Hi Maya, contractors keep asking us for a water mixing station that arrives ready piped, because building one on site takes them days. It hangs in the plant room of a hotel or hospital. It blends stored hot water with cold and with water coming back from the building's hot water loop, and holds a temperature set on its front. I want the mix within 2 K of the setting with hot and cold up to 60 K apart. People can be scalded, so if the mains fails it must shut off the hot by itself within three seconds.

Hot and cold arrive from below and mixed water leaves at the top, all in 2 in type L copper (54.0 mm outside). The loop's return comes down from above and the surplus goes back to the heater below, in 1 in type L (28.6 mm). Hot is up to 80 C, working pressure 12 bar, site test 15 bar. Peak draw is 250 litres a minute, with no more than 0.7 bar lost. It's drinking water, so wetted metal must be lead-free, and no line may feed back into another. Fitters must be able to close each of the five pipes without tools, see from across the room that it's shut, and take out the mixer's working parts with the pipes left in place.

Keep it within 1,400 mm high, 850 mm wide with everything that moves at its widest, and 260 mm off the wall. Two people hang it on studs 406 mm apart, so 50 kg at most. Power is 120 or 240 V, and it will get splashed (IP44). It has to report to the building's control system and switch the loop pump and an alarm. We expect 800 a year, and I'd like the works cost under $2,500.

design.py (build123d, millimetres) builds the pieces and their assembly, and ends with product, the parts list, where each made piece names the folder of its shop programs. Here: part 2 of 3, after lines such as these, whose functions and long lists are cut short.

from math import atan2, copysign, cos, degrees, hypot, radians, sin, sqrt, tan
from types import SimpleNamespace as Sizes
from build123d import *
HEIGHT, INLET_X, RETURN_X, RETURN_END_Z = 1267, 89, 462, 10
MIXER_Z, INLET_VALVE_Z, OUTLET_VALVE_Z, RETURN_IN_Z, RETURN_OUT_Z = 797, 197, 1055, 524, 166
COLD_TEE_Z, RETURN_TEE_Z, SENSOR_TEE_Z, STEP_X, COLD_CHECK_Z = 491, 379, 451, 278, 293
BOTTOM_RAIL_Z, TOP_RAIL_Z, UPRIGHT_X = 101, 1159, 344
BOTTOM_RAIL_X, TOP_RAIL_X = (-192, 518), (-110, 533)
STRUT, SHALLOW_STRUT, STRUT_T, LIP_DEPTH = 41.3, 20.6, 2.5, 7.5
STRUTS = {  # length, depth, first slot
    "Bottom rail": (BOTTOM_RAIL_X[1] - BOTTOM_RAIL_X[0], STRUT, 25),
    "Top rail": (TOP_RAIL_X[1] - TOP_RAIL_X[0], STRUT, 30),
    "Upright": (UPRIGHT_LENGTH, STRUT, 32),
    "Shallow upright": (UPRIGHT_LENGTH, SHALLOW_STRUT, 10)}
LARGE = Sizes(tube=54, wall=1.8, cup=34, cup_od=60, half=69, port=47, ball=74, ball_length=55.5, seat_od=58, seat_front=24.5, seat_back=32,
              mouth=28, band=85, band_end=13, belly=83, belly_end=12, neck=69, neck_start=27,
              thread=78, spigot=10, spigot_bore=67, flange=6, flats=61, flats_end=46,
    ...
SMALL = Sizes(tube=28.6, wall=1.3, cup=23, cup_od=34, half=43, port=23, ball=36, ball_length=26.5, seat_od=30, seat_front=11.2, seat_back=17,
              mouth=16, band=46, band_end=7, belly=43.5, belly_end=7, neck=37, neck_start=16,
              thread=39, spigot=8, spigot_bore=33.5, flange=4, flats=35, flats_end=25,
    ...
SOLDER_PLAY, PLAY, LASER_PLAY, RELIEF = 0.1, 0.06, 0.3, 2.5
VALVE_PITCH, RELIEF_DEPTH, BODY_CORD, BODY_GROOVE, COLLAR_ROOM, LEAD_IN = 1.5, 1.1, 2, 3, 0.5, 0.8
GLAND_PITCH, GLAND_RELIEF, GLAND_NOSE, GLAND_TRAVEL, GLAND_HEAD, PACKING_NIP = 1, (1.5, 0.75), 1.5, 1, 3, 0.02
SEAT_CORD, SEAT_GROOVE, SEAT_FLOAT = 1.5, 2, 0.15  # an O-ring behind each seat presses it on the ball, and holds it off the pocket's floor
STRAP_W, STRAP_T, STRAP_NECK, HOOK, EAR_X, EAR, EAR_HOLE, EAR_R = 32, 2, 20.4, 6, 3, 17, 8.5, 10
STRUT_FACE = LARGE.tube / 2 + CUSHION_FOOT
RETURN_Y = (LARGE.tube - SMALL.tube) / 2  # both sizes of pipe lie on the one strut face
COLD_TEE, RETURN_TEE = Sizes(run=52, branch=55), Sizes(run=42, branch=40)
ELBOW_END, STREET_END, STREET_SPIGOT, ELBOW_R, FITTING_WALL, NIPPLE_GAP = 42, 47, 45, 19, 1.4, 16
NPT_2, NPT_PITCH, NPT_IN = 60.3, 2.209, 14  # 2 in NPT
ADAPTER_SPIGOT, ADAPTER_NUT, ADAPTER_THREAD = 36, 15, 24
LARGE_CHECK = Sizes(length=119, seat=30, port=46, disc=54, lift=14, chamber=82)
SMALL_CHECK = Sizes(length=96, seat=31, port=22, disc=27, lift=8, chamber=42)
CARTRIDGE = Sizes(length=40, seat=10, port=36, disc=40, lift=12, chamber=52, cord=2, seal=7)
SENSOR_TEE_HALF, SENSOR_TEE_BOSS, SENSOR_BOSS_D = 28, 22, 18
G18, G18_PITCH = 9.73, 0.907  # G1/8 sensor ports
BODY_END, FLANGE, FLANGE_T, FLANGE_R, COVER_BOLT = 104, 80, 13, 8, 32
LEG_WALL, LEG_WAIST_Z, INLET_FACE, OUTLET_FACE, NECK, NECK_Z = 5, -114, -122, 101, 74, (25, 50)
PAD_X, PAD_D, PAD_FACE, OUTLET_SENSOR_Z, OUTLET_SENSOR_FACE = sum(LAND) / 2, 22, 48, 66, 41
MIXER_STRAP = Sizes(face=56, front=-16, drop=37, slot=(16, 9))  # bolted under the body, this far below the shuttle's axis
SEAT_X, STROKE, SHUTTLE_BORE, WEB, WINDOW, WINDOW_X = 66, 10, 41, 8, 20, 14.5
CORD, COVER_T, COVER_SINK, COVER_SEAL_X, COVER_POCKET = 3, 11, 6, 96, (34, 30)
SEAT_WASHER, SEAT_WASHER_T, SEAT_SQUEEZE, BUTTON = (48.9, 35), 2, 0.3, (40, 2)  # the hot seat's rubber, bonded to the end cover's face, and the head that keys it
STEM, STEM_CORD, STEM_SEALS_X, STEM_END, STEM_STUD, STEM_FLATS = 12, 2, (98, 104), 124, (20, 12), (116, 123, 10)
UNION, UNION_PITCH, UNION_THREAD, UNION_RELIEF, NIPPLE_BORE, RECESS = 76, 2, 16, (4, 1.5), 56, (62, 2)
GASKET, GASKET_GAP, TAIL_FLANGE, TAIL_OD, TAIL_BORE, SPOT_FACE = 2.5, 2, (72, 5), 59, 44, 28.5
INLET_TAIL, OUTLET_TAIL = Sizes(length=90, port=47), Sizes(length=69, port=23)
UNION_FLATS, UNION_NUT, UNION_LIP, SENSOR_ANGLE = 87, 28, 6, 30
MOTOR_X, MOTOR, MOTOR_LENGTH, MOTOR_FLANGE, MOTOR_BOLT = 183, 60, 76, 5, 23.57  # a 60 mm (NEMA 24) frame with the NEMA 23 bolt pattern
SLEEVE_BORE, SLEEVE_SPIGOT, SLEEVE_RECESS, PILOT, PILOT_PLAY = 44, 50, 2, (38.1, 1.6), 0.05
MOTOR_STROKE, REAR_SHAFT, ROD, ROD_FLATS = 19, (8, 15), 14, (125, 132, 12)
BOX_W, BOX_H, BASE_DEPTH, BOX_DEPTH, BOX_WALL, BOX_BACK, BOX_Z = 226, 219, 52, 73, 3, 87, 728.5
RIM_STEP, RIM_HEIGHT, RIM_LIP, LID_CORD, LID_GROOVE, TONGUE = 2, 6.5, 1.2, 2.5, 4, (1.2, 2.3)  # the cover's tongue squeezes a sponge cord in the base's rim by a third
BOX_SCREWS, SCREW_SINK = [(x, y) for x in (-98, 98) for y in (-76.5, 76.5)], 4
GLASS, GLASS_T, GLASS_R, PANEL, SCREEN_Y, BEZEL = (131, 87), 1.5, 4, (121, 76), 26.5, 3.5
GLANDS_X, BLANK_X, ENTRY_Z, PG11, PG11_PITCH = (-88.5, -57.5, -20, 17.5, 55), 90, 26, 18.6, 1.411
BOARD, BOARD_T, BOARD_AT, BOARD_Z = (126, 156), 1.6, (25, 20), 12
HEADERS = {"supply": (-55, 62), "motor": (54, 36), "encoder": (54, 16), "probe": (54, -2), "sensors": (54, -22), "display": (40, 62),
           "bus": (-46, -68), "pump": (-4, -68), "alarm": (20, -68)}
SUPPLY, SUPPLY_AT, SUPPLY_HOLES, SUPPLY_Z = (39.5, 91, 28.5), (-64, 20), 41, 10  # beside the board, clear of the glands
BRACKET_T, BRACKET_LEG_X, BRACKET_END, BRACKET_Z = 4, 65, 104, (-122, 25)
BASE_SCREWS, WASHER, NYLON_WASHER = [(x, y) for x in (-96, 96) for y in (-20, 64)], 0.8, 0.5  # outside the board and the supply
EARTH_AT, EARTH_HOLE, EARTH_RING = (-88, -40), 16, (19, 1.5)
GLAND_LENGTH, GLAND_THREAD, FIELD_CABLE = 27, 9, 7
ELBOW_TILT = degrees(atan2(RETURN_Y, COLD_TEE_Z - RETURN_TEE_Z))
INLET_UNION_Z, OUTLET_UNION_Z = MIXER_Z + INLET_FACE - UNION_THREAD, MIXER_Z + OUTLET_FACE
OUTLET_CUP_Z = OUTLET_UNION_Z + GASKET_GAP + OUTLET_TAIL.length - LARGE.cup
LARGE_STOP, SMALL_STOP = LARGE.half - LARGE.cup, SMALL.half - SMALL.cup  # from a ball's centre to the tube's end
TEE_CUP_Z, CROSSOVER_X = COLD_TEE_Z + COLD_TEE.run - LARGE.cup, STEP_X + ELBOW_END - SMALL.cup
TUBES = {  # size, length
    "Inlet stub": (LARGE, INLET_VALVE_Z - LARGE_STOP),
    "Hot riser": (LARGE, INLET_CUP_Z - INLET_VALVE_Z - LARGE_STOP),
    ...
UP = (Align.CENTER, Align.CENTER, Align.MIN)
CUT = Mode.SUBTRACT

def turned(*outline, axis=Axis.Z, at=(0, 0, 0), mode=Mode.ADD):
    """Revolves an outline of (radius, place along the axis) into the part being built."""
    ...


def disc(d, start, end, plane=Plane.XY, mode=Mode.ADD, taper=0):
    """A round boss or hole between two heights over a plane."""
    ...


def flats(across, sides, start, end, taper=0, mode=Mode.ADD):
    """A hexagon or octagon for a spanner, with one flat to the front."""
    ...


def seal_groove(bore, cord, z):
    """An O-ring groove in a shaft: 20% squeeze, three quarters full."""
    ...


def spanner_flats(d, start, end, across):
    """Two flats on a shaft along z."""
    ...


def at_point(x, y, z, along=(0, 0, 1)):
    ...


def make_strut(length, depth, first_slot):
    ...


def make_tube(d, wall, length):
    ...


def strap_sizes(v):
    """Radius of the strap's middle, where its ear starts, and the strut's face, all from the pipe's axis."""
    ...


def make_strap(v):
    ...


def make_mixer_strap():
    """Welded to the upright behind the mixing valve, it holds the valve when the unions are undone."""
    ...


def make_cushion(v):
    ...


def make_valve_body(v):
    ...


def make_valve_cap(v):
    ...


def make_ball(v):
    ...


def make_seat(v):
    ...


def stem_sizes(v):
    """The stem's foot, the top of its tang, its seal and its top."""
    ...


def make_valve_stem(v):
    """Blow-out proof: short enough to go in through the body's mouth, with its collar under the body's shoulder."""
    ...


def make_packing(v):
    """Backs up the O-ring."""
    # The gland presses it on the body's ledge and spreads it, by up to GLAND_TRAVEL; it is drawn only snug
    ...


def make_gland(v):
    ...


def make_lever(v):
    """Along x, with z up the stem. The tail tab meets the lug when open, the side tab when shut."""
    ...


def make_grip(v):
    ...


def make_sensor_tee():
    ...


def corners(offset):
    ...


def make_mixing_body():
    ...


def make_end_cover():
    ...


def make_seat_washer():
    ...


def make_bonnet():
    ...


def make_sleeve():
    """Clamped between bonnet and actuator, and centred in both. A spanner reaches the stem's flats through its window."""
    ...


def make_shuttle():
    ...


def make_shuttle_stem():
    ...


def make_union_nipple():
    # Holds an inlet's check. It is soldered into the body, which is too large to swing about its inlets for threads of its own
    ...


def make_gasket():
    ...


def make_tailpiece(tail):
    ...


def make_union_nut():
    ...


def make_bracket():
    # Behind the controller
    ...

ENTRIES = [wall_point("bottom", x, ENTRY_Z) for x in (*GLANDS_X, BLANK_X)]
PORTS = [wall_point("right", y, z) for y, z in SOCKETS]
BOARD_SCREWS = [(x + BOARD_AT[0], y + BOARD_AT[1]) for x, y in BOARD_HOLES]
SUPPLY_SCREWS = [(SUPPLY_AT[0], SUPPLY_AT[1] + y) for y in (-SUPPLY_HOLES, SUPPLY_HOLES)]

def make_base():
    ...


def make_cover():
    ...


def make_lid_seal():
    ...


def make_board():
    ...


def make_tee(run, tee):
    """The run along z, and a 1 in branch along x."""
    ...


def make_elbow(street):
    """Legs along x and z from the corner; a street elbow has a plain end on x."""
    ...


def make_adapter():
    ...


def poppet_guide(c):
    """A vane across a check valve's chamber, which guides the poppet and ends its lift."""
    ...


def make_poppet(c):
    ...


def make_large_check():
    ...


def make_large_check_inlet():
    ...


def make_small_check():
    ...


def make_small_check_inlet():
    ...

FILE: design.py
def make_cartridge():
    c, r = CARTRIDGE, NIPPLE_BORE / 2 - 0.15
    with BuildPart() as cartridge:
        turned((c.port / 2, 0), (RECESS[0] / 2 - 0.3, 0), (RECESS[0] / 2 - 0.3, RECESS[1]), (r, RECESS[1]), (r, c.length), (c.chamber / 2, c.length), (c.chamber / 2, c.seat), (c.port / 2, c.seat))
        seal_groove(NIPPLE_BORE, c.cord, c.seal)
        poppet_guide(c)
    return cartridge.part


# ---- Bought electrical parts
def make_actuator():
    """Linear stepper actuator: its face on z = 0, the rod toward -z."""
    with BuildPart() as motor:
        with BuildSketch():
            RectangleRounded(MOTOR, MOTOR, 4)
        extrude(amount=MOTOR_LENGTH - 2)
        with BuildSketch(Plane.XY.offset(MOTOR_FLANGE)):
            with Locations(*corners(MOTOR / 2)):
                RectangleRounded(23, 23, 5)
        extrude(amount=MOTOR_LENGTH, mode=CUT)
        for z in (11, 39, 48):  # seams of the end bells and the encoder's cap
            with BuildSketch(Plane.XY.offset(z)):
                Rectangle(MOTOR, MOTOR)
                Rectangle(MOTOR - 1.6, MOTOR - 1.6, mode=CUT)
            extrude(amount=0.8, mode=CUT)
        for side in (-1, 1):  # flutes along the stator, and the screws of the encoder's cap
            with Locations(*[(side * MOTOR / 2, y, 12) for y in (-12, 12)]):
                Box(1.6, 2.5, 27, align=UP, mode=CUT)
            disc(3, 0, 0.6, at_point(side * MOTOR / 2, 0, 54, (side, 0, 0)))
        disc(40, MOTOR_LENGTH - 2, MOTOR_LENGTH)
        with Locations((0, -MOTOR / 2, 49)):  # encoder outlet
            Box(22, 30, 25, align=UP)
        disc(PILOT[0], -PILOT[1], 0)
        disc(24, -32, 0)
        disc(ROD, -32, 0, mode=CUT)
        disc(REAR_SHAFT[0], MOTOR_LENGTH - REAR_SHAFT[1], MOTOR_LENGTH, mode=CUT)
        with Locations(*corners(MOTOR_BOLT)):
            Hole(2.75, MOTOR_FLANGE)
    return motor.part


def make_actuator_rod():
    with BuildPart() as rod:
        disc(ROD - 0.1, STEM_END, MOTOR_X - MOTOR_STROKE / 2)
        spanner_flats(ROD, *ROD_FLATS)
        disc(8, STEM_END, STEM_END + STEM_STUD[1] + 3, mode=CUT)
    return rod.part


def make_override():
    with BuildPart() as stub:
        turned((0, -REAR_SHAFT[1]), (REAR_SHAFT[0] / 2, -REAR_SHAFT[1]), (REAR_SHAFT[0] / 2, 0), (6.5, 0), (6.5, 6), (5.5, 7), (0, 7))
        flats(5, 6, 1, 7, mode=CUT)
    return stub.part


def make_sensor():
    """Seats on z = 0; its lead leaves along x."""
    with BuildPart() as sensor:
        with Locations((0, 0, 6)):
            Box(38, 24, 16, align=UP)
        with Locations((0, 0, 22)):
            Box(32, 18, 11, align=UP)
        fillet(sensor.edges().filter_by(Axis.Z), 3)
        disc(14, 0, 6)
        disc(G18, -6.5, 0)
        disc(5, -20, -6.5)  # the tip stands in the flow
        disc(11, 33, 48, at_point(-10, 0, 0))
        disc(9.5, -10, 24, at_point(0, 0, 42.5, (1, 0, 0)))
        for x in (17, 19.5, 22):  # ribs of the strain relief
            turned((4, x), (5, x), (5, x + 0.8), (4, x + 0.8), axis=Axis.X, at=(0, 0, 42.5), mode=CUT)
    return sensor.part


def make_probe():
    with BuildPart() as probe:
        turned((0, -30), (2, -29), (2, -6.5), (G18 / 2, -6.5), (G18 / 2, 0), (5, 0), (5, 14), (0, 14))
        flats(13, 6, 0, 6)
        with Locations((0, 0, 14)):
            Box(10, 7, 16, align=UP)
    return probe.part


def make_display():
    with BuildPart() as display:
        with BuildSketch():
            RectangleRounded(*GLASS, GLASS_R)
        extrude(amount=GLASS_T)
        Box(*PANEL, 8, align=(Align.CENTER, Align.CENTER, Align.MAX))
    return display.part


def make_supply():
    width, length, height = SUPPLY
    with BuildPart() as supply:
        Box(width, length, 3, align=UP)
        Box(width, length - 20, height, align=UP)
        with Locations((0, -SUPPLY_HOLES), (0, SUPPLY_HOLES)):
            Hole(1.7, 3)
    return supply.part


def make_cable_gland():
    with BuildPart() as gland:
        flats(22, 6, 0, 5)
        flats(22, 6, 9, 21)
        turned((0, -GLAND_THREAD), (PG11 / 2, -GLAND_THREAD), (PG11 / 2, 0), (8.5, 0), (8.5, 9), (10.5, 9), (10.5, 23), (9.5, 25.5), (7, GLAND_LENGTH), (0, GLAND_LENGTH))
        disc(11, -GLAND_THREAD, 15, mode=CUT)
        Hole(FIELD_CABLE / 2)
    return gland.part


def make_blanking_plug():
    with BuildPart() as plug:
        turned((0, -GLAND_THREAD), (PG11 / 2, -GLAND_THREAD), (PG11 / 2, 0), (10.5, 0), (10.5, 9.5), (9, 11), (0, 11))
    return plug.part


def make_socket():
    with BuildPart() as socket:
        disc(12, -11, 11)
        disc(16, 0, 2)
    return socket.part


def make_plug():
    with BuildPart() as plug:
        turned((6, 2.5), (8, 2.5), (8, 14), (6.5, 15), (6.5, 17), (7.2, 17), (7, 34), (5.5, 48), (0, 48), (0, 12), (6, 12))
        for z in (37, 40, 43, 46):  # ribs of the strain relief
            turned((4.8, z), (8, z), (8, z + 1), (4.8, z + 1), mode=CUT)
        with Locations((0, 0, 4)):
            with PolarLocations(8, 12):
                Box(1.2, 1.5, 10, align=UP, mode=CUT)
    return plug.part


def make_motor_connector():
    with BuildPart() as connector:
        Box(20, 10, 10, align=UP)
        Box(16, 8, 19, align=UP)
        with Locations((0, -5, 6)):  # latch
            Box(4, 4, 12, align=UP)
    return connector.part


def make_earth_tag():
    with BuildPart() as tag:
        disc(8, 0, WASHER)
        with Locations((0, -5, 0)):  # the barrel is bent up
            Box(4, 4, WASHER, align=UP)
        disc(3.4, 0, 9, at_point(0, -6, 0))
        Hole(2.15)
    return tag.part


# ---- Standard parts
def make_screw(d, length, head, height, drive):
    with BuildPart() as screw:
        if drive == "hexagon":
            flats(head, 6, 0, height)
        else:
            disc(head, 0, height)
            fillet(screw.edges().sort_by(Axis.Z)[-1], height * (0.12 if drive == "socket" else 0.6))
        if drive == "cross":
            with Locations((0, 0, height)):
                for angle in (0, 90):
                    Box(head * 0.55, head * 0.14, height, rotation=(0, 0, angle), mode=CUT)
        elif drive != "hexagon":
            flats(round(d * (0.8 if drive == "socket" else 0.67)), 6, height / 2, height, mode=CUT)
        disc(d, -length, 0)
    return screw.part


def make_nut(d, across, height, collar=0):
    with BuildPart() as nut:
        flats(across, 6, 0, height)
        if collar:
            disc(across - 0.8, height, height + collar)
        Hole(d / 2)
    return nut.part


def make_insert():
    with BuildPart() as insert:
        turned((1.5, 0), (2, 0), (2, -6), (1.5, -6))
    return insert.part


def make_oring(bore, cord):
    with BuildPart() as ring:
        Torus((bore + cord) / 2, cord / 2)
    return ring.part


if __name__ == "__main__":
    FRONT, RIGHT, LEFT, DOWN = Rot(90, 0, 0), Rot(0, 90, 0), Rot(0, -90, 0), Rot(0, 180, 0)  # each turns a piece's z that way
    mixer, box = Pos(0, 0, MIXER_Z), Pos(0, -BOX_BACK, BOX_Z) * FRONT
    shaft, far_shaft = mixer * Location(Plane.YZ), mixer * LEFT
    strut_back, upright = STRUT_FACE + STRUT, FRONT * Rot(0, 0, 90)
    tube = {name: make_tube(v.tube, v.wall, length) for name, (v, length) in TUBES.items()}
    on_return = lambda z: Pos(RETURN_X, RETURN_Y, z)
    valves = {"Large": (LARGE, [Pos(-INLET_X, 0, INLET_VALVE_Z), Pos(INLET_X, 0, INLET_VALVE_Z), Pos(0, 0, OUTLET_VALVE_Z)]),
              "Small": (SMALL, [on_return(RETURN_IN_Z), on_return(RETURN_OUT_Z)])}
    large, small = (places for _, places in valves.values())
    body_seal = lambda v: make_oring(v.thread - 2 * RELIEF_DEPTH - 0.2 * BODY_CORD, BODY_CORD)  # as stretched on the cap
    behind_seats = lambda v: [Pos(0, 0, side * (v.seat_back - 0.4 * SEAT_CORD)) for side in (1, -1)]
    big_clamps = [Pos(-INLET_X, 0, BOTTOM_RAIL_Z), Pos(INLET_X, 0, BOTTOM_RAIL_Z) * DOWN, Pos(0, 0, TOP_RAIL_Z)]  # the nut is on +x
    small_clamps = [on_return(BOTTOM_RAIL_Z) * DOWN, on_return(TOP_RAIL_Z) * DOWN, Pos(UPRIGHT_X, RETURN_Y, RETURN_TEE_Z) * RIGHT]
    ears = [c * Pos(0, -strap_sizes(v)[1] - EAR_HOLE, 0) for v, clamps in ((LARGE, big_clamps), (SMALL, small_clamps)) for c in clamps]
    unions = [Pos(-INLET_X, 0, INLET_UNION_Z) * DOWN, Pos(INLET_X, 0, INLET_UNION_Z) * DOWN, Pos(0, 0, OUTLET_UNION_Z)]  # z points away from the body
    inlet_tails = [u * Pos(0, 0, GASKET_GAP) * Rot(0, 0, -SENSOR_ANGLE) for u in unions[:2]]
    sensors = [inlet_tails[0] * Pos(0, -SPOT_FACE, INLET_TAIL.port) * FRONT * Rot(0, 0, 180), inlet_tails[1] * Pos(0, -SPOT_FACE, INLET_TAIL.port) * upright,
               mixer * Pos(0, -OUTLET_SENSOR_FACE, OUTLET_SENSOR_Z) * FRONT * Rot(0, 0, 180), on_return(SENSOR_TEE_Z) * Pos(-SENSOR_TEE_BOSS, 0, 0) * LEFT]
    probe = unions[2] * Pos(0, -SPOT_FACE, GASKET_GAP + OUTLET_TAIL.port) * FRONT
    branch_x, step = INLET_X + COLD_TEE.branch, Pos(STEP_X, RETURN_Y, RETURN_TEE_Z) * Rot(ELBOW_TILT, 0, 0)
    small_checks = [Pos(branch_x + NIPPLE_GAP + SMALL_CHECK.length, 0, COLD_TEE_Z) * LEFT, on_return(RETURN_TEE_Z - RETURN_TEE.run - NIPPLE_GAP) * DOWN]
    cold_check, cartridges = Pos(INLET_X, 0, COLD_CHECK_Z), [u * DOWN for u in unions[:2]]

    entries, ports = [box * Location(p) for p in ENTRIES], [box * Location(p) for p in PORTS]
    sinks, socket, plug = [box * Pos(x, y, BOX_DEPTH - SCREW_SINK) for x, y in BOX_SCREWS], make_socket(), make_plug()
    motor_connector = mixer * Pos(MOTOR_X + 40, 0, -59) * DOWN
    copies = lambda piece, places, *turns: [p * turn * piece for p in places for turn in turns or [Pos()]]

    assembly = Compound(children=[
        Pos(BOTTOM_RAIL_X[0], strut_back, BOTTOM_RAIL_Z) * FRONT * make_strut(*STRUTS["Bottom rail"]),  # Bottom rail-1
        Pos(TOP_RAIL_X[0], strut_back, TOP_RAIL_Z) * FRONT * make_strut(*STRUTS["Top rail"]),  # Top rail-1
        Pos(UPRIGHT_X, strut_back, BOTTOM_RAIL_Z + STRUT / 2) * upright * make_strut(*STRUTS["Upright"]),  # Upright-1
        Pos(0, strut_back, BOTTOM_RAIL_Z + STRUT / 2) * upright * make_strut(*STRUTS["Shallow upright"]),  # Shallow upright-1
        mixer * make_mixer_strap(),  # Mixer strap-1
        *copies(make_strap(LARGE), big_clamps, Pos(), DOWN),  # Large strap
        *copies(make_strap(SMALL), small_clamps, Pos(), DOWN),  # Small strap
        *copies(make_cushion(LARGE), big_clamps),  # Large cushion
        *copies(make_cushion(SMALL), small_clamps),  # Small cushion
        *copies(make_screw(6, LARGE.bolt, 10.5, 3.3, "button"), ears[:3], Pos(-EAR_X - STRAP_T / 2, 0, 0) * LEFT),  # Large clamp bolt
        *copies(make_screw(6, SMALL.bolt, 10.5, 3.3, "button"), ears[3:], Pos(-EAR_X - STRAP_T / 2, 0, 0) * LEFT),  # Small clamp bolt
        *copies(make_nut(6, 10, 5.2, 1.8), ears, Pos(EAR_X + STRAP_T / 2, 0, 0) * RIGHT),  # Clamp nut

        *copies(tube["Inlet stub"], [Pos(-INLET_X, 0, 0), Pos(INLET_X, 0, 0)]),  # Inlet stub

        Pos(-INLET_X, 0, INLET_VALVE_Z + LARGE_STOP) * tube["Hot riser"],  # Hot riser-1
        Pos(INLET_X, 0, TEE_CUP_Z) * tube["Cold nipple"],  # Cold nipple-1
        Pos(0, 0, OUTLET_CUP_Z) * tube["Outlet nipple"],  # Outlet nipple-1
        Pos(0, 0, OUTLET_VALVE_Z + LARGE_STOP) * tube["Outlet stub"],  # Outlet stub-1
        on_return(RETURN_IN_Z + SMALL_STOP) * tube["Return riser"],  # Return riser-1
        on_return(RETURN_END_Z) * tube["Return stub"],  # Return stub-1
        *copies(tube["Close nipple"], [on_return(SENSOR_TEE_Z), on_return(SENSOR_TEE_Z) * DOWN], Pos(0, 0, SENSOR_TEE_HALF - SMALL.cup)),  # Close nipple
        Pos(branch_x - SMALL.cup, 0, COLD_TEE_Z) * RIGHT * tube["Short nipple"],  # Short nipple-1
        *copies(tube["Short nipple"], small_checks[1:], Pos(0, 0, SMALL.cup) * DOWN, Pos(0, 0, SMALL_CHECK.length - SMALL.cup)),  # Short nipple
        step * Pos(0, 0, ELBOW_END - SMALL.cup) * tube["Step nipple"],  # Step nipple-1
        Pos(CROSSOVER_X, RETURN_Y, RETURN_TEE_Z) * RIGHT * tube["Crossover tube"],  # Crossover tube-1
        Pos(INLET_X, 0, COLD_TEE_Z) * make_tee(LARGE, COLD_TEE),  # Cold tee-1
        on_return(RETURN_TEE_Z) * DOWN * make_tee(SMALL, RETURN_TEE),  # Return tee-1
        step * make_elbow(False),  # Elbow-1
        Pos(STEP_X, 0, COLD_TEE_Z) * Rot(ELBOW_TILT, 0, 0) * DOWN * make_elbow(True),  # Street elbow-1
        *copies(make_adapter(), [Pos(INLET_X, 0, 2 * COLD_TEE_Z - TEE_CUP_Z) * DOWN, Pos(INLET_X, 0, INLET_VALVE_Z + LARGE_STOP)]),  # Adapter
        on_return(SENSOR_TEE_Z) * Rot(0, 0, -90) * make_sensor_tee(),  # Sensor tee-1
        cold_check * make_large_check(),  # Large check-1
        cold_check * make_large_check_inlet(),  # Large check inlet-1
        cold_check * make_poppet(LARGE_CHECK),  # Large check poppet-1
        *copies(make_small_check(), small_checks),  # Small check
        *copies(make_small_check_inlet(), small_checks),  # Small check inlet
        *copies(make_poppet(SMALL_CHECK), small_checks),  # Small check poppet

        *copies(make_valve_body(LARGE), large),  # Large valve body
        *copies(make_valve_cap(LARGE), large, DOWN),  # Large valve cap
        *copies(body_seal(LARGE), large, Pos(0, 0, BODY_GROOVE / 2 - LARGE.mouth)),  # Large body seal
        *copies(make_ball(LARGE), large),  # Large ball
        *copies(make_seat(LARGE), large, Pos(), DOWN),  # Large seat
        *copies(make_oring(55, SEAT_CORD), large, *behind_seats(LARGE)),  # Large seat seal
        *copies(make_valve_stem(LARGE), large, FRONT),  # Large stem
        *copies(make_oring(11.5, LARGE.cord), large, FRONT * Pos(0, 0, stem_sizes(LARGE)[2])),  # Large stem seal
        *copies(make_packing(LARGE), large, FRONT * Pos(0, 0, LARGE.ledge)),  # Large packing
        *copies(make_gland(LARGE), large, FRONT),  # Large gland
        *copies(make_lever(LARGE), large, upright),  # Large lever
        *copies(make_grip(LARGE), large, upright),  # Large grip
        *copies(make_nut(LARGE.nut, LARGE.nut_flats, *LARGE.nut_height), large, upright * Pos(0, 0, LARGE.lever_at + LARGE.lever_t)),  # Large lever nut
        *copies(make_valve_body(SMALL), small),  # Small valve body
        *copies(make_valve_cap(SMALL), small, DOWN),  # Small valve cap
        *copies(body_seal(SMALL), small, Pos(0, 0, BODY_GROOVE / 2 - SMALL.mouth)),  # Small body seal
        *copies(make_ball(SMALL), small),  # Small ball
        *copies(make_seat(SMALL), small, Pos(), DOWN),  # Small seat
        *copies(make_oring(27, SEAT_CORD), small, *behind_seats(SMALL)),  # Small seat seal
        *copies(make_valve_stem(SMALL), small, FRONT),  # Small stem
        *copies(make_oring(7.5, SMALL.cord), small, FRONT * Pos(0, 0, stem_sizes(SMALL)[2])),  # Small stem seal
        *copies(make_packing(SMALL), small, FRONT * Pos(0, 0, SMALL.ledge)),  # Small packing
        *copies(make_gland(SMALL), small, FRONT),  # Small gland
        *copies(make_lever(SMALL), small, upright),  # Small lever
        *copies(make_grip(SMALL), small, upright),  # Small grip
        *copies(make_nut(SMALL.nut, SMALL.nut_flats, *SMALL.nut_height), small, upright * Pos(0, 0, SMALL.lever_at + SMALL.lever_t)),  # Small lever nut

        mixer * make_mixing_body(),  # Mixing body-1
        shaft * make_bonnet(),  # Bonnet-1
        far_shaft * make_end_cover(),  # End cover-1
        far_shaft * Pos(0, 0, SEAT_X - SEAT_SQUEEZE) * make_seat_washer(),  # Seat washer-1
        *copies(make_screw(6, 16, 10, 6, "socket"), [shaft, far_shaft], *[Pos(x, y, BODY_END + COVER_T - COVER_SINK) for x, y in corners(COVER_BOLT)]),  # Flange screw
        shaft * make_shuttle(),  # Shuttle-1
        shaft * make_shuttle_stem(),  # Shuttle stem-1
        shaft * Pos(0, 0, -WEB / 2) * DOWN * make_nut(8, 13, 6.5, 1.5),  # Shuttle nut-1
        *copies(make_oring(45, CORD), [shaft, far_shaft], Pos(0, 0, PAD_X)),  # Shuttle seal
        *copies(make_oring(45, CORD), [shaft, far_shaft], Pos(0, 0, COVER_SEAL_X)),  # Cover seal
        *copies(make_oring(8.5, STEM_CORD), [shaft * Pos(0, 0, x) for x in STEM_SEALS_X]),  # Shuttle stem seal
        shaft * Pos(0, 0, MOTOR_X) * make_actuator(),  # Actuator-1
        shaft * make_actuator_rod(),  # Actuator rod-1
        shaft * Pos(0, 0, MOTOR_X + MOTOR_LENGTH) * make_override(),  # Actuator override-1
        shaft * make_sleeve(),  # Sleeve-1
        *copies(make_screw(5, 80, 8.5, 5, "socket"), [shaft * Pos(x, y, MOTOR_X + MOTOR_FLANGE) for x, y in corners(MOTOR_BOLT)]),  # Motor screw
        *copies(make_union_nipple(), unions[:2], DOWN),  # Union nipple
        *copies(make_gasket(), unions, Pos(0, 0, (GASKET_GAP - GASKET) / 2)),  # Gasket
        *copies(make_union_nut(), unions, Pos(0, 0, GASKET_GAP + TAIL_FLANGE[1] + UNION_LIP - UNION_NUT)),  # Union nut
        *copies(make_tailpiece(INLET_TAIL), inlet_tails),  # Inlet tailpiece
        unions[2] * Pos(0, 0, GASKET_GAP) * make_tailpiece(OUTLET_TAIL),  # Outlet tailpiece-1
        *copies(make_cartridge(), cartridges),  # Check cartridge
        *copies(make_poppet(CARTRIDGE), cartridges),  # Cartridge poppet
        *copies(make_oring(52, CARTRIDGE.cord), cartridges, Pos(0, 0, CARTRIDGE.seal)),  # Cartridge seal
        *copies(make_sensor(), sensors),  # Sensor
        probe * make_probe(),  # Probe-1

        mixer * make_bracket(),  # Bracket-1
        *copies(make_screw(8, 16, 13, 5.3, "hexagon"), [*[mixer * Pos(x, -PAD_FACE - BRACKET_T, 0) * FRONT for x in (-PAD_X, PAD_X)], mixer * Pos(0, 0, -MIXER_STRAP.face - BRACKET_T) * DOWN]),  # Bracket bolt
        box * Pos(*EARTH_AT, 0.375 * EARTH_RING[1]) * make_oring(*EARTH_RING),  # Earth seal-1
        box * make_base(),  # Base-1
        *copies(make_tube(9, 2.35, WASHER), [box * Pos(x, y, BOX_WALL) for x, y in BASE_SCREWS]),  # Base washer
        *copies(make_screw(4, 8, 8, 3.1, "cross"), [box * Pos(x, y, BOX_WALL + WASHER) for x, y in BASE_SCREWS]),  # Base screw
        box * Pos(*EARTH_AT, 0) * make_earth_tag(),  # Earth tag-1
        box * Pos(*EARTH_AT, WASHER) * make_tube(8, 1.85, WASHER),  # Earth washer-1
        box * Pos(*EARTH_AT, 2 * WASHER) * make_screw(4, 6, 8, 3.1, "cross"),  # Earth screw-1
        *copies(make_insert(), [box * Pos(x, y, BASE_DEPTH) for x, y in BOX_SCREWS]),  # Insert
        box * Pos(*BOARD_AT, BOARD_Z) * make_board(),  # Board-1
        box * Pos(*SUPPLY_AT, SUPPLY_Z) * make_supply(),  # Power supply-1
        *copies(make_screw(2.9, 9.5, 5.5, 2.4, "cross"), [box * Pos(x, y, BOARD_Z + BOARD_T) for x, y in BOARD_SCREWS] + [box * Pos(x, y, SUPPLY_Z + 3) for x, y in SUPPLY_SCREWS]),  # Board screw
        box * Pos(0, 0, BASE_DEPTH - (LID_GROOVE + TONGUE[1]) / 2) * make_lid_seal(),  # Lid seal-1
        box * make_cover(),  # Cover-1
        box * Pos(0, SCREEN_Y, BOX_DEPTH - GLASS_T) * make_display(),  # Display-1
        *copies(make_tube(7, 1.9, NYLON_WASHER), sinks),  # Cover washer
        *copies(make_screw(3, 25, 5.6, 2.4, "cross"), sinks, Pos(0, 0, NYLON_WASHER)),  # Cover screw
        *copies(make_cable_gland(), entries[:-1]),  # Cable gland
        entries[-1] * make_blanking_plug(),  # Blanking plug-1
        *copies(make_nut(PG11, 24, 5), entries, Pos(0, 0, -BOX_WALL) * DOWN),  # Gland nut
        ports[0] * socket,  # Motor socket-1
        ports[1] * socket,  # Encoder socket-1
        ports[2] * socket,  # Probe socket-1
        ports[3] * socket,  # Socket-1
        *copies(make_nut(12, 16, 3), ports, Pos(0, 0, -BOX_WALL) * DOWN),  # Socket nut
        ports[0] * plug,  # Motor plug-1
        ports[1] * plug,  # Encoder plug-1
        ports[2] * plug,  # Probe plug-1
        ports[3] * plug,  # Plug-1
        *copies(make_tube(9, 1.5, 29), ports[:2], Pos(0, 0, 50)),  # Cable marker
        motor_connector * make_motor_connector(),  # Motor connector-1
    ])

    BRONZE, BRASS, COPPER, YELLOW_ZINC, BLACK = "#a3825f brass", "brass", "copper", "#a8904a zinc steel", "black plastic"
    CAST, FORGED, BAR, STAINLESS, STEEL = "brass C87850", "brass C69300", "brass C360", "stainless steel 316", "mild steel S235"
    X, Y, Z, BACK_X, BACK_Y, BACK_Z = [1, 0, 0], [0, 1, 0], [0, 0, 1], [-1, 0, 0], [0, -1, 0], [0, 0, -1]
    pieces = {}

    def thread(male, d, pitch, start, end):
        start, end = [[0, 0, p] if isinstance(p, (int, float)) else list(p) for p in (start, end)]
        return {"male": male, "d": d, "pitch": pitch, "from": start, "to": end}

    def made(name, material, finish, *threads):
        pieces[name] = {"folder": name.lower().replace(" ", "_"), "material": material, "finish": finish, **({"threads": threads} if threads else {})}

    def bought(name, sold_as, material=None, finish=None, *threads, **more):
        pieces[name] = {"bought": sold_as, **{k: v for k, v in dict(material=material, finish=finish, threads=threads, **more).items() if v}}

    for name in (*STRUTS, "Mixer strap"):
        made(name, STEEL, "#0f2a26 paint")
    for name in TUBES:
        made(name, "copper", COPPER)
    for size, (v, _) in valves.items():
        made(f"{size} strap", STEEL, YELLOW_ZINC)
        made(f"{size} cushion", "rubber EPDM", "black rubber")
        made(f"{size} valve body", CAST, BRONZE, thread(False, v.thread, VALVE_PITCH, BODY_GROOVE - v.mouth, v.spigot + 1 - v.mouth),
             thread(False, v.gland_thread, GLAND_PITCH, (0, -v.boss_top, 0), (0, -v.packing_top, 0)))
        made(f"{size} valve cap", FORGED, BRONZE, thread(True, v.thread, VALVE_PITCH, v.mouth - v.spigot, v.mouth - BODY_GROOVE))
        made(f"{size} ball", FORGED, "chrome")
        made(f"{size} seat", "PTFE", "white plastic")
        made(f"{size} stem", FORGED, BRASS, thread(True, v.nut, v.nut_pitch, stem_sizes(v)[3], v.lever_at + v.lever_t))
        made(f"{size} packing", "PTFE", "white plastic")
        made(f"{size} gland", BAR, BRASS, thread(True, v.gland_thread, GLAND_PITCH, v.packing_top + GLAND_NOSE, v.boss_top + GLAND_TRAVEL - GLAND_RELIEF[0]))
        made(f"{size} lever", "structural steel S355", YELLOW_ZINC)
        made(f"{size} grip", "PVC", "#eceef6 plastic")
        bought(f"{size} lever nut", f"ISO7040 M{v.nut}")
        bought(f"{size} clamp bolt", f"ISO7380 M6x{v.bolt}", finish=YELLOW_ZINC)
    made("Sensor tee", CAST, BRONZE)
    made("Mixing body", CAST, BRONZE, thread(True, UNION, UNION_PITCH, OUTLET_FACE, OUTLET_FACE - UNION_THREAD))
    made("Bonnet", FORGED, BRONZE)
    made("End cover", FORGED, BRONZE)
    made("Shuttle", STAINLESS, "stainless steel")

    made("Shuttle stem", STAINLESS, "stainless steel", thread(True, 8, 1.25, WEB / 2 - STEM_STUD[0], -WEB / 2), thread(True, 8, 1.25, STEM_END + RELIEF, STEM_END + STEM_STUD[1]))
    made("Seat washer", "rubber EPDM", "black rubber")
    made("Sleeve", "aluminium 6061-T6", "#17181c aluminium")
    made("Union nipple", FORGED, BRASS, thread(True, UNION, UNION_PITCH, 0, UNION_THREAD))
    made("Union nut", FORGED, "#b08f5c brass", thread(False, UNION, UNION_PITCH, 0, UNION_THREAD + 1))
    made("Gasket", "rubber EPDM", "black rubber")
    made("Inlet tailpiece", FORGED, BRONZE)
    made("Outlet tailpiece", FORGED, BRONZE)
    made("Bracket", STEEL, "zinc steel")
    made("Base", "PC-ABS V0", "#484a48 plastic")
    made("Cover", "PC-ABS V0", "#484a48 plastic")
    made("Board", "FR4", "green plastic")
    for name, sold_as in {"Clamp nut": "ISO7040 M6", "Flange screw": "ISO4762 M6x16", "Bracket bolt": "ISO4017 M8x16",
                          "Base screw": "ISO7045 M4x8", "Base washer": "NYLON M4", "Cover washer": "NYLON M3", "Earth screw": "ISO7045 M4x6",
                          "Insert": "INSERT M3x6", "Board screw": "TAPPING 2.9x9.5", "Cover screw": "ISO7045 M3x25"}.items():
        bought(name, sold_as)  # the nylon washers seal the enclosure's screw holes
    bought("Motor screw", "ISO4762 M5x80", "stainless steel 304", "stainless steel")
    bought("Shuttle nut", "all-metal lock nut M8, ISO 7042, A4", STAINLESS, "stainless steel", thread(False, 8, 1.25, 0, 8))
    # O-rings are squeezed by a fifth in their grooves, but drawn round
    for name, size in {"Large stem seal": "11.5x2", "Small stem seal": "7.5x1.5", "Large body seal": "75x2", "Small body seal": "36x2",
                       "Large seat seal": "55x1.5", "Small seat seal": "27x1.5"}.items():
        bought(name, f"ORING {size}", "rubber FKM")  # a hot-water compound, which like the PTFE seats bears the heat of soft soldering
    for name, size in {"Cartridge seal": "52x2", "Earth seal": "19x1.5", "Shuttle seal": "45x3", "Cover seal": "45x3", "Shuttle stem seal": "8.5x2"}.items():
        bought(name, f"ORING {size}", "rubber EPDM")
    bought("Lid seal", f"closed-cell EPDM sponge cord {LID_CORD} mm, spliced to a ring", "foam", "black rubber")
    for name, sold_as in {"Cold tee": "reducing tee 2 x 2 x 1 in", "Return tee": "tee 1 in", "Elbow": "elbow 1 in", "Street elbow": "street elbow 1 in"}.items():
        bought(name, f"wrought copper solder {sold_as}, ASME B16.22", "copper", COPPER)
    npt = ADAPTER_SPIGOT + ADAPTER_NUT  # the NPT threads taper 1:16 and are sealed with PTFE tape
    bought("Adapter", "wrought copper adapter, 2 in fitting end x 2 in NPT", "copper", COPPER, thread(True, NPT_2, NPT_PITCH, npt, npt + ADAPTER_THREAD))
    check = "spring check valve 2 in NPT, lead-free bronze, 27 bar"  # the checks' springs and seat seals aren't drawn
    bought("Large check", check, CAST, BRONZE, thread(False, NPT_2, NPT_PITCH, LARGE_CHECK.length, LARGE_CHECK.length - NPT_IN - 3))

    bought("Large check inlet", check, FORGED, BRASS, thread(False, NPT_2, NPT_PITCH, 0, NPT_IN + 3))
    bought("Large check poppet", check, FORGED, BRASS)
    for name, finish in (("Small check", BRONZE), ("Small check inlet", BRASS), ("Small check poppet", BRASS)):
        bought(name, "spring check valve 1 in solder ends, lead-free bronze, 27 bar", CAST, finish)
    for name in ("Check cartridge", "Cartridge poppet"):
        bought(name, "spring check valve cartridge DN40, 16 bar, 90 C", "PPSU", "white plastic")
    actuator = f"linear stepper actuator NEMA 24 with encoder and self-locking screw, {MOTOR_STROKE} mm stroke, 13 W, 1.3 A and 3.85 ohm a phase for a 24 V chopper, 900 N at 4 mm/s"
    bought("Actuator", actuator, "aluminium", "#1b1b1b paint", grams=1100)
    bought("Actuator rod", actuator, "stainless steel 304", "stainless steel", thread(False, 8, 1.25, STEM_END, STEM_END + STEM_STUD[1] + 3))
    bought("Actuator override", actuator, BAR, BRASS)
    bought("Sensor", "pressure and temperature sensor G1/8 with captive face seal, 25 bar, 5 V, RS-485 Modbus with a settable address", "PPS-GF40", BLACK, thread(True, G18, G18_PITCH, 0, -6.5), grams=45)
    bought("Probe", "thermistor probe G1/8 with captive face seal, 10 kilohm", STAINLESS, "stainless steel", thread(True, G18, G18_PITCH, 0, -6.5), grams=20)
    bought("Display", "5 in colour touch display module with LED backlight, 5 V 2 W", "glass", "#08080a plastic", grams=130)
    bought("Power supply", "encapsulated class II power supply with fuse and screw terminals, 100-240 V to 24 V 30 W", "PBT-GF30 V0", BLACK, grams=120)
    bought("Cable gland", "cable gland PG11", "PA6", "#2b2d36 plastic", thread(True, PG11, PG11_PITCH, 0, -GLAND_THREAD))
    bought("Blanking plug", "blanking plug PG11", "PA6", BLACK, thread(True, PG11, PG11_PITCH, 0, -GLAND_THREAD))
    bought("Gland nut", "lock nut PG11", "PA6", BLACK, thread(False, PG11, PG11_PITCH, 0, 5))
    codings = {("Motor socket", "Motor plug"): "T", ("Encoder socket", "Encoder plug"): "B", ("Probe socket", "Probe plug"): "D", ("Socket", "Plug"): "A"}
    for (socket_name, plug_name), code in codings.items():  # keyed to IEC 61076-2, so that each plug enters only its own socket
        bought(socket_name, f"panel socket M12, {code}-coded, 4-pole, with leads", "PA6", BLACK, thread(True, 12, 1, 0, -11), thread(True, 12, 1, 2, 11))
        bought(plug_name, f"moulded cable plug M12, {code}-coded, 4-pole", "PA6", "#26262b plastic", thread(False, 12, 1, 2.5, 12))
    bought("Socket nut", "panel nut M12x1", BAR, BRASS, thread(False, 12, 1, 0, 3))
    bought("Cable marker", "cable marker sleeve", "PVC", "white plastic")
    bought("Motor connector", "4-pole wire-to-wire connector", "PA6", "white plastic")
    bought("Earth tag", "crimp ring terminal M4, tinned", "copper", "tin")
    bought("Earth washer", "serrated lock washer M4, DIN 6798 A", "spring steel", "zinc steel")

    # ---- Order of assembly
    def some(name, *numbers):
        return [f"{name}-{n}" for n in numbers]

    def all_of(name, count):
        return some(name, *range(1, count + 1))

    def put(names, way=None, travel=60, **more):
        return {"put": [names] if isinstance(names, str) else names, **({"from": list(way), "travel": travel} if way else {}), **more}

    def group(name, *steps):
        return {"group": name, "steps": list(steps)}

    def toward(place, axis=(0, 0, 1)):
        return list((place * Pos(axis)).position - place.position)

    def run(first, *rest):
        """Pieces that go one after another onto the first, each with the way that it comes from."""
        return [put(first), *[put(name, way) for name, way in rest]]

    def ball_valve(size, n):
        """Built and leak-tested on the bench. The stem goes in through the mouth; with it turned to shut, the ball's slot slides over its tang."""
        one = lambda piece: f"{size} {piece}-{n}"
        seat = lambda k, way: [put(f"{size} seat seal-{k}", way, 70), put(f"{size} seat-{k}", way, 70)]
        foot, _, _, top = stem_sizes(valves[size][0])
        stem, cap, lever = f"{size} stem {n}", f"{size} cap {n}", f"{size} lever {n}"
        return group(f"{size} valve {n}", put(one("valve body")), *seat(2 * n - 1, BACK_Z),
                     group(stem, *run(one("stem"), (one("stem seal"), BACK_Y))), put(f"@{stem}", path=[[0, (foot + top) / 2, 0], [0, 0, -60]]),
                     put(one("ball"), BACK_Z, 80),
                     group(cap, put(one("valve cap")), *seat(2 * n, Z), put(one("body seal"), Z, 20)), put(f"@{cap}", BACK_Z),
                     put(one("packing"), BACK_Y), put(one("gland"), BACK_Y),
                     group(lever, put(one("lever")), put(one("grip"), Z, 130)), put(f"@{lever}", BACK_Y), put(one("lever nut"), BACK_Y))

    def solder_valve(size, n, way, tube_name):
        """The finished valve goes on its run with the lever to the front, and its outer tube follows."""
        return [ball_valve(size, n), put(f"@{size} valve {n}", way), put(tube_name, way)]

    clamps = [(size, n, c) for size, places in (("Large", big_clamps), ("Small", small_clamps)) for n, c in enumerate(places, 1)]
    straps = [(f"{size} strap-{2 * n - 1 + k}", f"{size} strap-{2 * n - k}", c * turn, valves[size][0]) for size, n, c in clamps for k, turn in enumerate((Pos(), DOWN))]
    clamped = {"Large": ["Inlet stub-1", "Inlet stub-2", "Outlet stub-1"], "Small": ["Return stub-1", "Return riser-1", "Crossover tube-1"]}
    down_step = toward(step, BACK_Z)
    order = [
        *run("Bottom rail-1", ("Upright-1", Z), ("Shallow upright-1", Z), ("Top rail-1", Z), ("Mixer strap-1", BACK_Y)),
        *[put(name, BACK_Y, turn={"at": list((c * Pos(-strap_sizes(v)[0], 0, 0)).position), "axis": Y, "angle": 90},
              **({"aside": {other: toward(c, (15, 0, 0))}} if other < name else {})) for name, other, c, v in straps],
        # Each run is soldered in a jig, away from the mixing valve and before the sensors go in, with wet wraps on the valves' bodies.
        # Threaded pieces go in straight
        group("pipework",
              *run("Mixing body-1", (some("Union nipple", 1, 2), BACK_Z)),
              group("drive",
                    put(["Actuator-1", "Actuator rod-1", "Actuator override-1"]),
                    group("shuttle stem", *run("Shuttle stem-1", ("Shuttle stem seal-1", X), ("Shuttle stem seal-2", X))), put("@shuttle stem", BACK_X),
                    put("Sleeve-1", BACK_X, 210),
                    group("bonnet", *run("Bonnet-1", ("Cover seal-1", BACK_X))), put("@bonnet", BACK_X, 140),
                    put(all_of("Motor screw", 4), X, 160),
                    group("shuttle", *run("Shuttle-1", ("Shuttle seal-1", X), ("Shuttle seal-2", BACK_X))), put("@shuttle", BACK_X, 90)),
              put("@drive", X, 180), *[put(some("Flange screw", n, n + 1), path=[[25, 0, 0], [0, y, 0]]) for n, y in ((1, -40), (3, 40))],
              put("Shuttle nut-1", BACK_X, 110),  # tightened through the hot end once the bore has centred the shuttle, against a spanner in the sleeve's window
              group("end cover", *run("End cover-1", ("Seat washer-1", X), ("Cover seal-2", X))), put("@end cover", BACK_X), put(some("Flange screw", 5, 6, 7, 8), BACK_X),
              *[group(f"cartridge {n}", put([f"Check cartridge-{n}", f"Cartridge poppet-{n}"]), put(f"Cartridge seal-{n}", Z)) for n in (1, 2)],
              put("@cartridge 1", BACK_Z), put("@cartridge 2", BACK_Z), put(some("Gasket", 1, 2), BACK_Z), put("Gasket-3", Z),
              group("hot leg", put("Inlet tailpiece-1"), put("Union nut-1", BACK_Z, 110), put("Hot riser-1", BACK_Z),
                    *solder_valve("Large", 1, BACK_Z, "Inlet stub-1")), put("@hot leg", BACK_Z),
              group("mixed leg", put("Outlet tailpiece-1"), put("Union nut-3", Z, 90), put("Outlet nipple-1", Z),
                    *solder_valve("Large", 3, Z, "Outlet stub-1")), put("@mixed leg", Z),
              group("cold leg and return", put("Inlet tailpiece-2"), put("Union nut-2", BACK_Z, 110),
                    *[put(name, way) for name, way in (
                        ("Cold nipple-1", BACK_Z), ("Cold tee-1", BACK_Z), ("Adapter-1", BACK_Z), ("Short nipple-1", X),
                        (["Small check-1", "Small check inlet-1", "Small check poppet-1"], X), ("Street elbow-1", X), ("Step nipple-1", down_step), ("Elbow-1", down_step),
                        ("Crossover tube-1", X), ("Return tee-1", X), ("Close nipple-2", Z), ("Sensor tee-1", Z), ("Close nipple-1", Z),
                        ("Short nipple-2", BACK_Z), (["Small check-2", "Small check inlet-2", "Small check poppet-2"], BACK_Z), ("Short nipple-3", BACK_Z),
                        (["Large check-1", "Large check inlet-1", "Large check poppet-1"], BACK_Z))],
                    *solder_valve("Small", 1, Z, "Return riser-1"), *solder_valve("Small", 2, BACK_Z, "Return stub-1"),
                    group("cold valve", put("Adapter-2"), *solder_valve("Large", 2, BACK_Z, "Inlet stub-2")), put("@cold valve", BACK_Z)),
              put("@cold leg and return", BACK_Z),
              *[put(f"{size} cushion-{n}", Y) for size, n, _ in clamps]),
        put("@pipework", BACK_Y, 130, aside={name: toward(c, (-v.tube / 2 - 2, 0, 0)) for name, _, c, v in straps}),
        put("Bracket bolt-3", BACK_Z),  # holds the mixing valve to its strap
        *[step for k, (size, n, c) in enumerate(clamps, 1) for step in (put(f"{size} clamp bolt-{n}", toward(c, BACK_X), 35), put(f"Clamp nut-{k}", toward(c, X), 25))],
        *[put(f"Sensor-{n}", toward(place), 25) for n, place in enumerate(sensors, 1)], put("Probe-1", BACK_Y),
        put("Bracket-1", BACK_Y), put(all_of("Bracket bolt", 2), BACK_Y),
        group("base", put("Base-1"), put(all_of("Insert", 4), BACK_Y),
              put([*all_of("Cable gland", 5), "Blanking plug-1"], toward(entries[0]), 20), put(all_of("Gland nut", 6), toward(entries[0], BACK_Z), 15),
              put([f"{name}-1" for name, _ in codings], toward(ports[0]), 20), put(all_of("Socket nut", 4), toward(ports[0], BACK_Z), 15),
              put(["Board-1", "Power supply-1", "Lid seal-1"], BACK_Y), put(all_of("Board screw", 8), BACK_Y), put("Earth seal-1", Y)),
        put("@base", BACK_Y), put([*all_of("Base washer", 4), "Earth tag-1"], BACK_Y), put([*all_of("Base screw", 4), "Earth washer-1"], BACK_Y), put("Earth screw-1", BACK_Y),
        group("cover", *run("Cover-1", ("Display-1", BACK_Y))), put("@cover", BACK_Y), put(all_of("Cover washer", 4), BACK_Y), put(all_of("Cover screw", 4), BACK_Y),
        put([f"{name}-1" for _, name in codings], toward(ports[0]), 15), put([*all_of("Cable marker", 2), "Motor connector-1"], X)]

    # ---- Joins. Seams in the pipework are lead-free soft solder; the frame is MIG welded.
    # The valve caps and the flange, motor and bracket screws go in with thread locker, which isn't listed
    runs = [["Inlet tailpiece-1", "Hot riser-1", "Large valve body-1"], ["Large valve cap-1", "Inlet stub-1"], ["Large valve cap-2", "Inlet stub-2"],
            ["Outlet tailpiece-1", "Outlet nipple-1", "Large valve cap-3"], ["Large valve body-3", "Outlet stub-1"], ["Adapter-2", "Large valve body-2"],
            ["Inlet tailpiece-2", "Cold nipple-1", "Cold tee-1", "Adapter-1"], ["Cold tee-1", "Short nipple-1", "Small check-1"],
            ["Small check inlet-1", "Street elbow-1", "Step nipple-1", "Elbow-1", "Crossover tube-1", "Return tee-1", "Short nipple-2", "Small check inlet-2"],
            ["Return tee-1", "Close nipple-2", "Sensor tee-1", "Close nipple-1", "Small valve cap-1"], ["Small valve body-1", "Return riser-1"],
            ["Small check-2", "Short nipple-3", "Small valve body-2"], ["Small valve cap-2", "Return stub-1"],
            *[["Mixing body-1", nipple] for nipple in all_of("Union nipple", 2)]]
    levers = {"hot": ("Large", 1), "cold": ("Large", 2), "mixed": ("Large", 3), "return in": ("Small", 1), "return out": ("Small", 2)}
    checks = {"hot inlet check": ("Cartridge poppet-1", "Check cartridge-1", "Check cartridge-1", cartridges[0], CARTRIDGE),  # poppet, seat, guide
              "cold inlet check": ("Cartridge poppet-2", "Check cartridge-2", "Check cartridge-2", cartridges[1], CARTRIDGE),
              "cold check": ("Large check poppet-1", "Large check inlet-1", "Large check-1", cold_check, LARGE_CHECK),
              "crossover check": ("Small check poppet-1", "Small check inlet-1", "Small check-1", small_checks[0], SMALL_CHECK),
              "return check": ("Small check poppet-2", "Small check inlet-2", "Small check-2", small_checks[1], SMALL_CHECK)}
    joins = [*[[rail, post, "weld"] for rail in ("Bottom rail-1", "Top rail-1") for post in ("Upright-1", "Shallow upright-1")], ["Shallow upright-1", "Mixer strap-1", "weld"],
             *[[a, b, "solder"] for chain in runs for a, b in zip(chain, chain[1:])],
             *[[f"{size} cushion-{n}", clamped[size][n - 1], "clamp"] for size, n, _ in clamps],  # squeezed on the tube by the straps and their bolt
             *[[f"{size} grip-{n}", f"{size} lever-{n}", "overmould"] for size, n in levers.values()],
             ["Seat washer-1", "End cover-1", "overmould"],  # vulcanised onto the primed brass, so that no water gets behind it
             *[[insert, "Base-1", "press"] for insert in all_of("Insert", 4)],  # knurled and set in hot
             ["Shuttle stem-1", "Actuator rod-1", "glue"],  # thread locker on the stud
             ["Display-1", "Cover-1", "glue"]]  # a frame of adhesive tape, which isn't drawn

    # ---- Cables: each station is a point and the way the cable runs there
    def cable(d, *stations, finish="black rubber"):
        return {"d": d, "finish": finish, "through": [["frame", list(p), list(way)] for p, way in stations]}

    def leaving(place, point, way=Z):
        return (place * Pos(point)).position, toward(place, way)

    def entering(place, point, way=Z):
        return (place * Pos(point)).position, toward(place, [-c for c in way])

    header = lambda name, y=0, way=Z: entering(box, (HEADERS[name][0] + BOARD_AT[0], HEADERS[name][1] + BOARD_AT[1] + y, BOARD_Z + BOARD_T + 2), way)
    through_gland = lambda n: [entering(entries[n], (0, 0, z)) for z in (GLAND_LENGTH, -GLAND_THREAD)]
    plug_end, lead, side_lead = (0, 0, 48), (24, 0, 42.5), (-19, 0, 14)
    cables = [
        cable(5, leaving(ports[0], plug_end), leaving(ports[0], (0, 0, 80)), ((266, -70, 712), (0.2, 0.5, -1)), ((250, -20, 682), (-1, 0.6, 0)), entering(motor_connector, (0, 0, 19))),
        cable(7, leaving(motor_connector, (0, 0, 0), BACK_Z), ((MOTOR_X + 40, 0, MIXER_Z - MOTOR / 2), Z), finish="#7a1c14 plastic"),
        cable(5, leaving(ports[1], plug_end), leaving(ports[1], (0, 0, 80)), ((251, -70, 705), (0.1, 0.5, -1)), ((245, -25, 675), (-0.4, 1, 0)), ((MOTOR_X + 60, 0, MIXER_Z - 45), Z)),
        cable(3.5, leaving(probe, (0, 0, 30)), ((8, -93, 864), (0.2, 0, -1)), ((30, -68, 839), (1, 0.7, -0.3)), ((70, -57, 828), (1, 0, -0.4)),
              ((92, -57, 778), (0.4, 0, -1)), ((125, -60, 765), (1, 0, 0.2)), ((190, -80, 781), BACK_Y), entering(ports[2], plug_end)),
        cable(5, leaving(ports[3], plug_end), ((180, -78, 760), Y), ((156, -54, 760), BACK_X), ((104, -66, 745), (-0.6, 0, -1)), ((98, -66, 672), (0.6, 0, -1)),
              ((124, -62, 632), BACK_Z), entering(sensors[1], (-15, 0, 42.5), BACK_X)),
        cable(5, leaving(sensors[0], lead, X), ((30, -58, 615), X), entering(sensors[1], (0, -12, 14), BACK_Y)),
        cable(5, leaving(sensors[2], lead, X), ((-65, -72, 884), (-1, 0, 0.1)), ((-100, -66, 848), BACK_Z), ((-102, -60, 700), BACK_Z), entering(sensors[0], side_lead, BACK_X)),
        cable(5, leaving(sensors[2], (-15, 0, 42.5), BACK_X), ((64, -69, 885), (0.6, 1, 0)), ((63, -38, 869), (-0.4, 0.5, -1)), ((48, -60, 812), BACK_Z),
              ((56, -60, 650), (0.3, 0, -1)), entering(sensors[1], (-10, -12, 14), BACK_Y)),
        cable(5, leaving(sensors[3], lead, X), ((360, 16, 541), BACK_X), ((331, 24, 500), BACK_Z), ((334, 26, 440), BACK_Z), ((298, 32, 394), BACK_X), ((278, 30, 440), Z),
              ((250, 29, COLD_TEE_Z), BACK_X), ((140, 24, COLD_TEE_Z), BACK_X), ((106, 30, 536), Z), ((122, 10, 558), (0.3, -1, 0.3)), ((122, -22, 566), (-0.2, -1, 0.2)), entering(sensors[1], lead, X)),
        *[cable(3, leaving(port, (0, 0, -11), BACK_Z), header(name)) for port, name in zip(ports, ("motor", "encoder", "probe", "sensors"))],
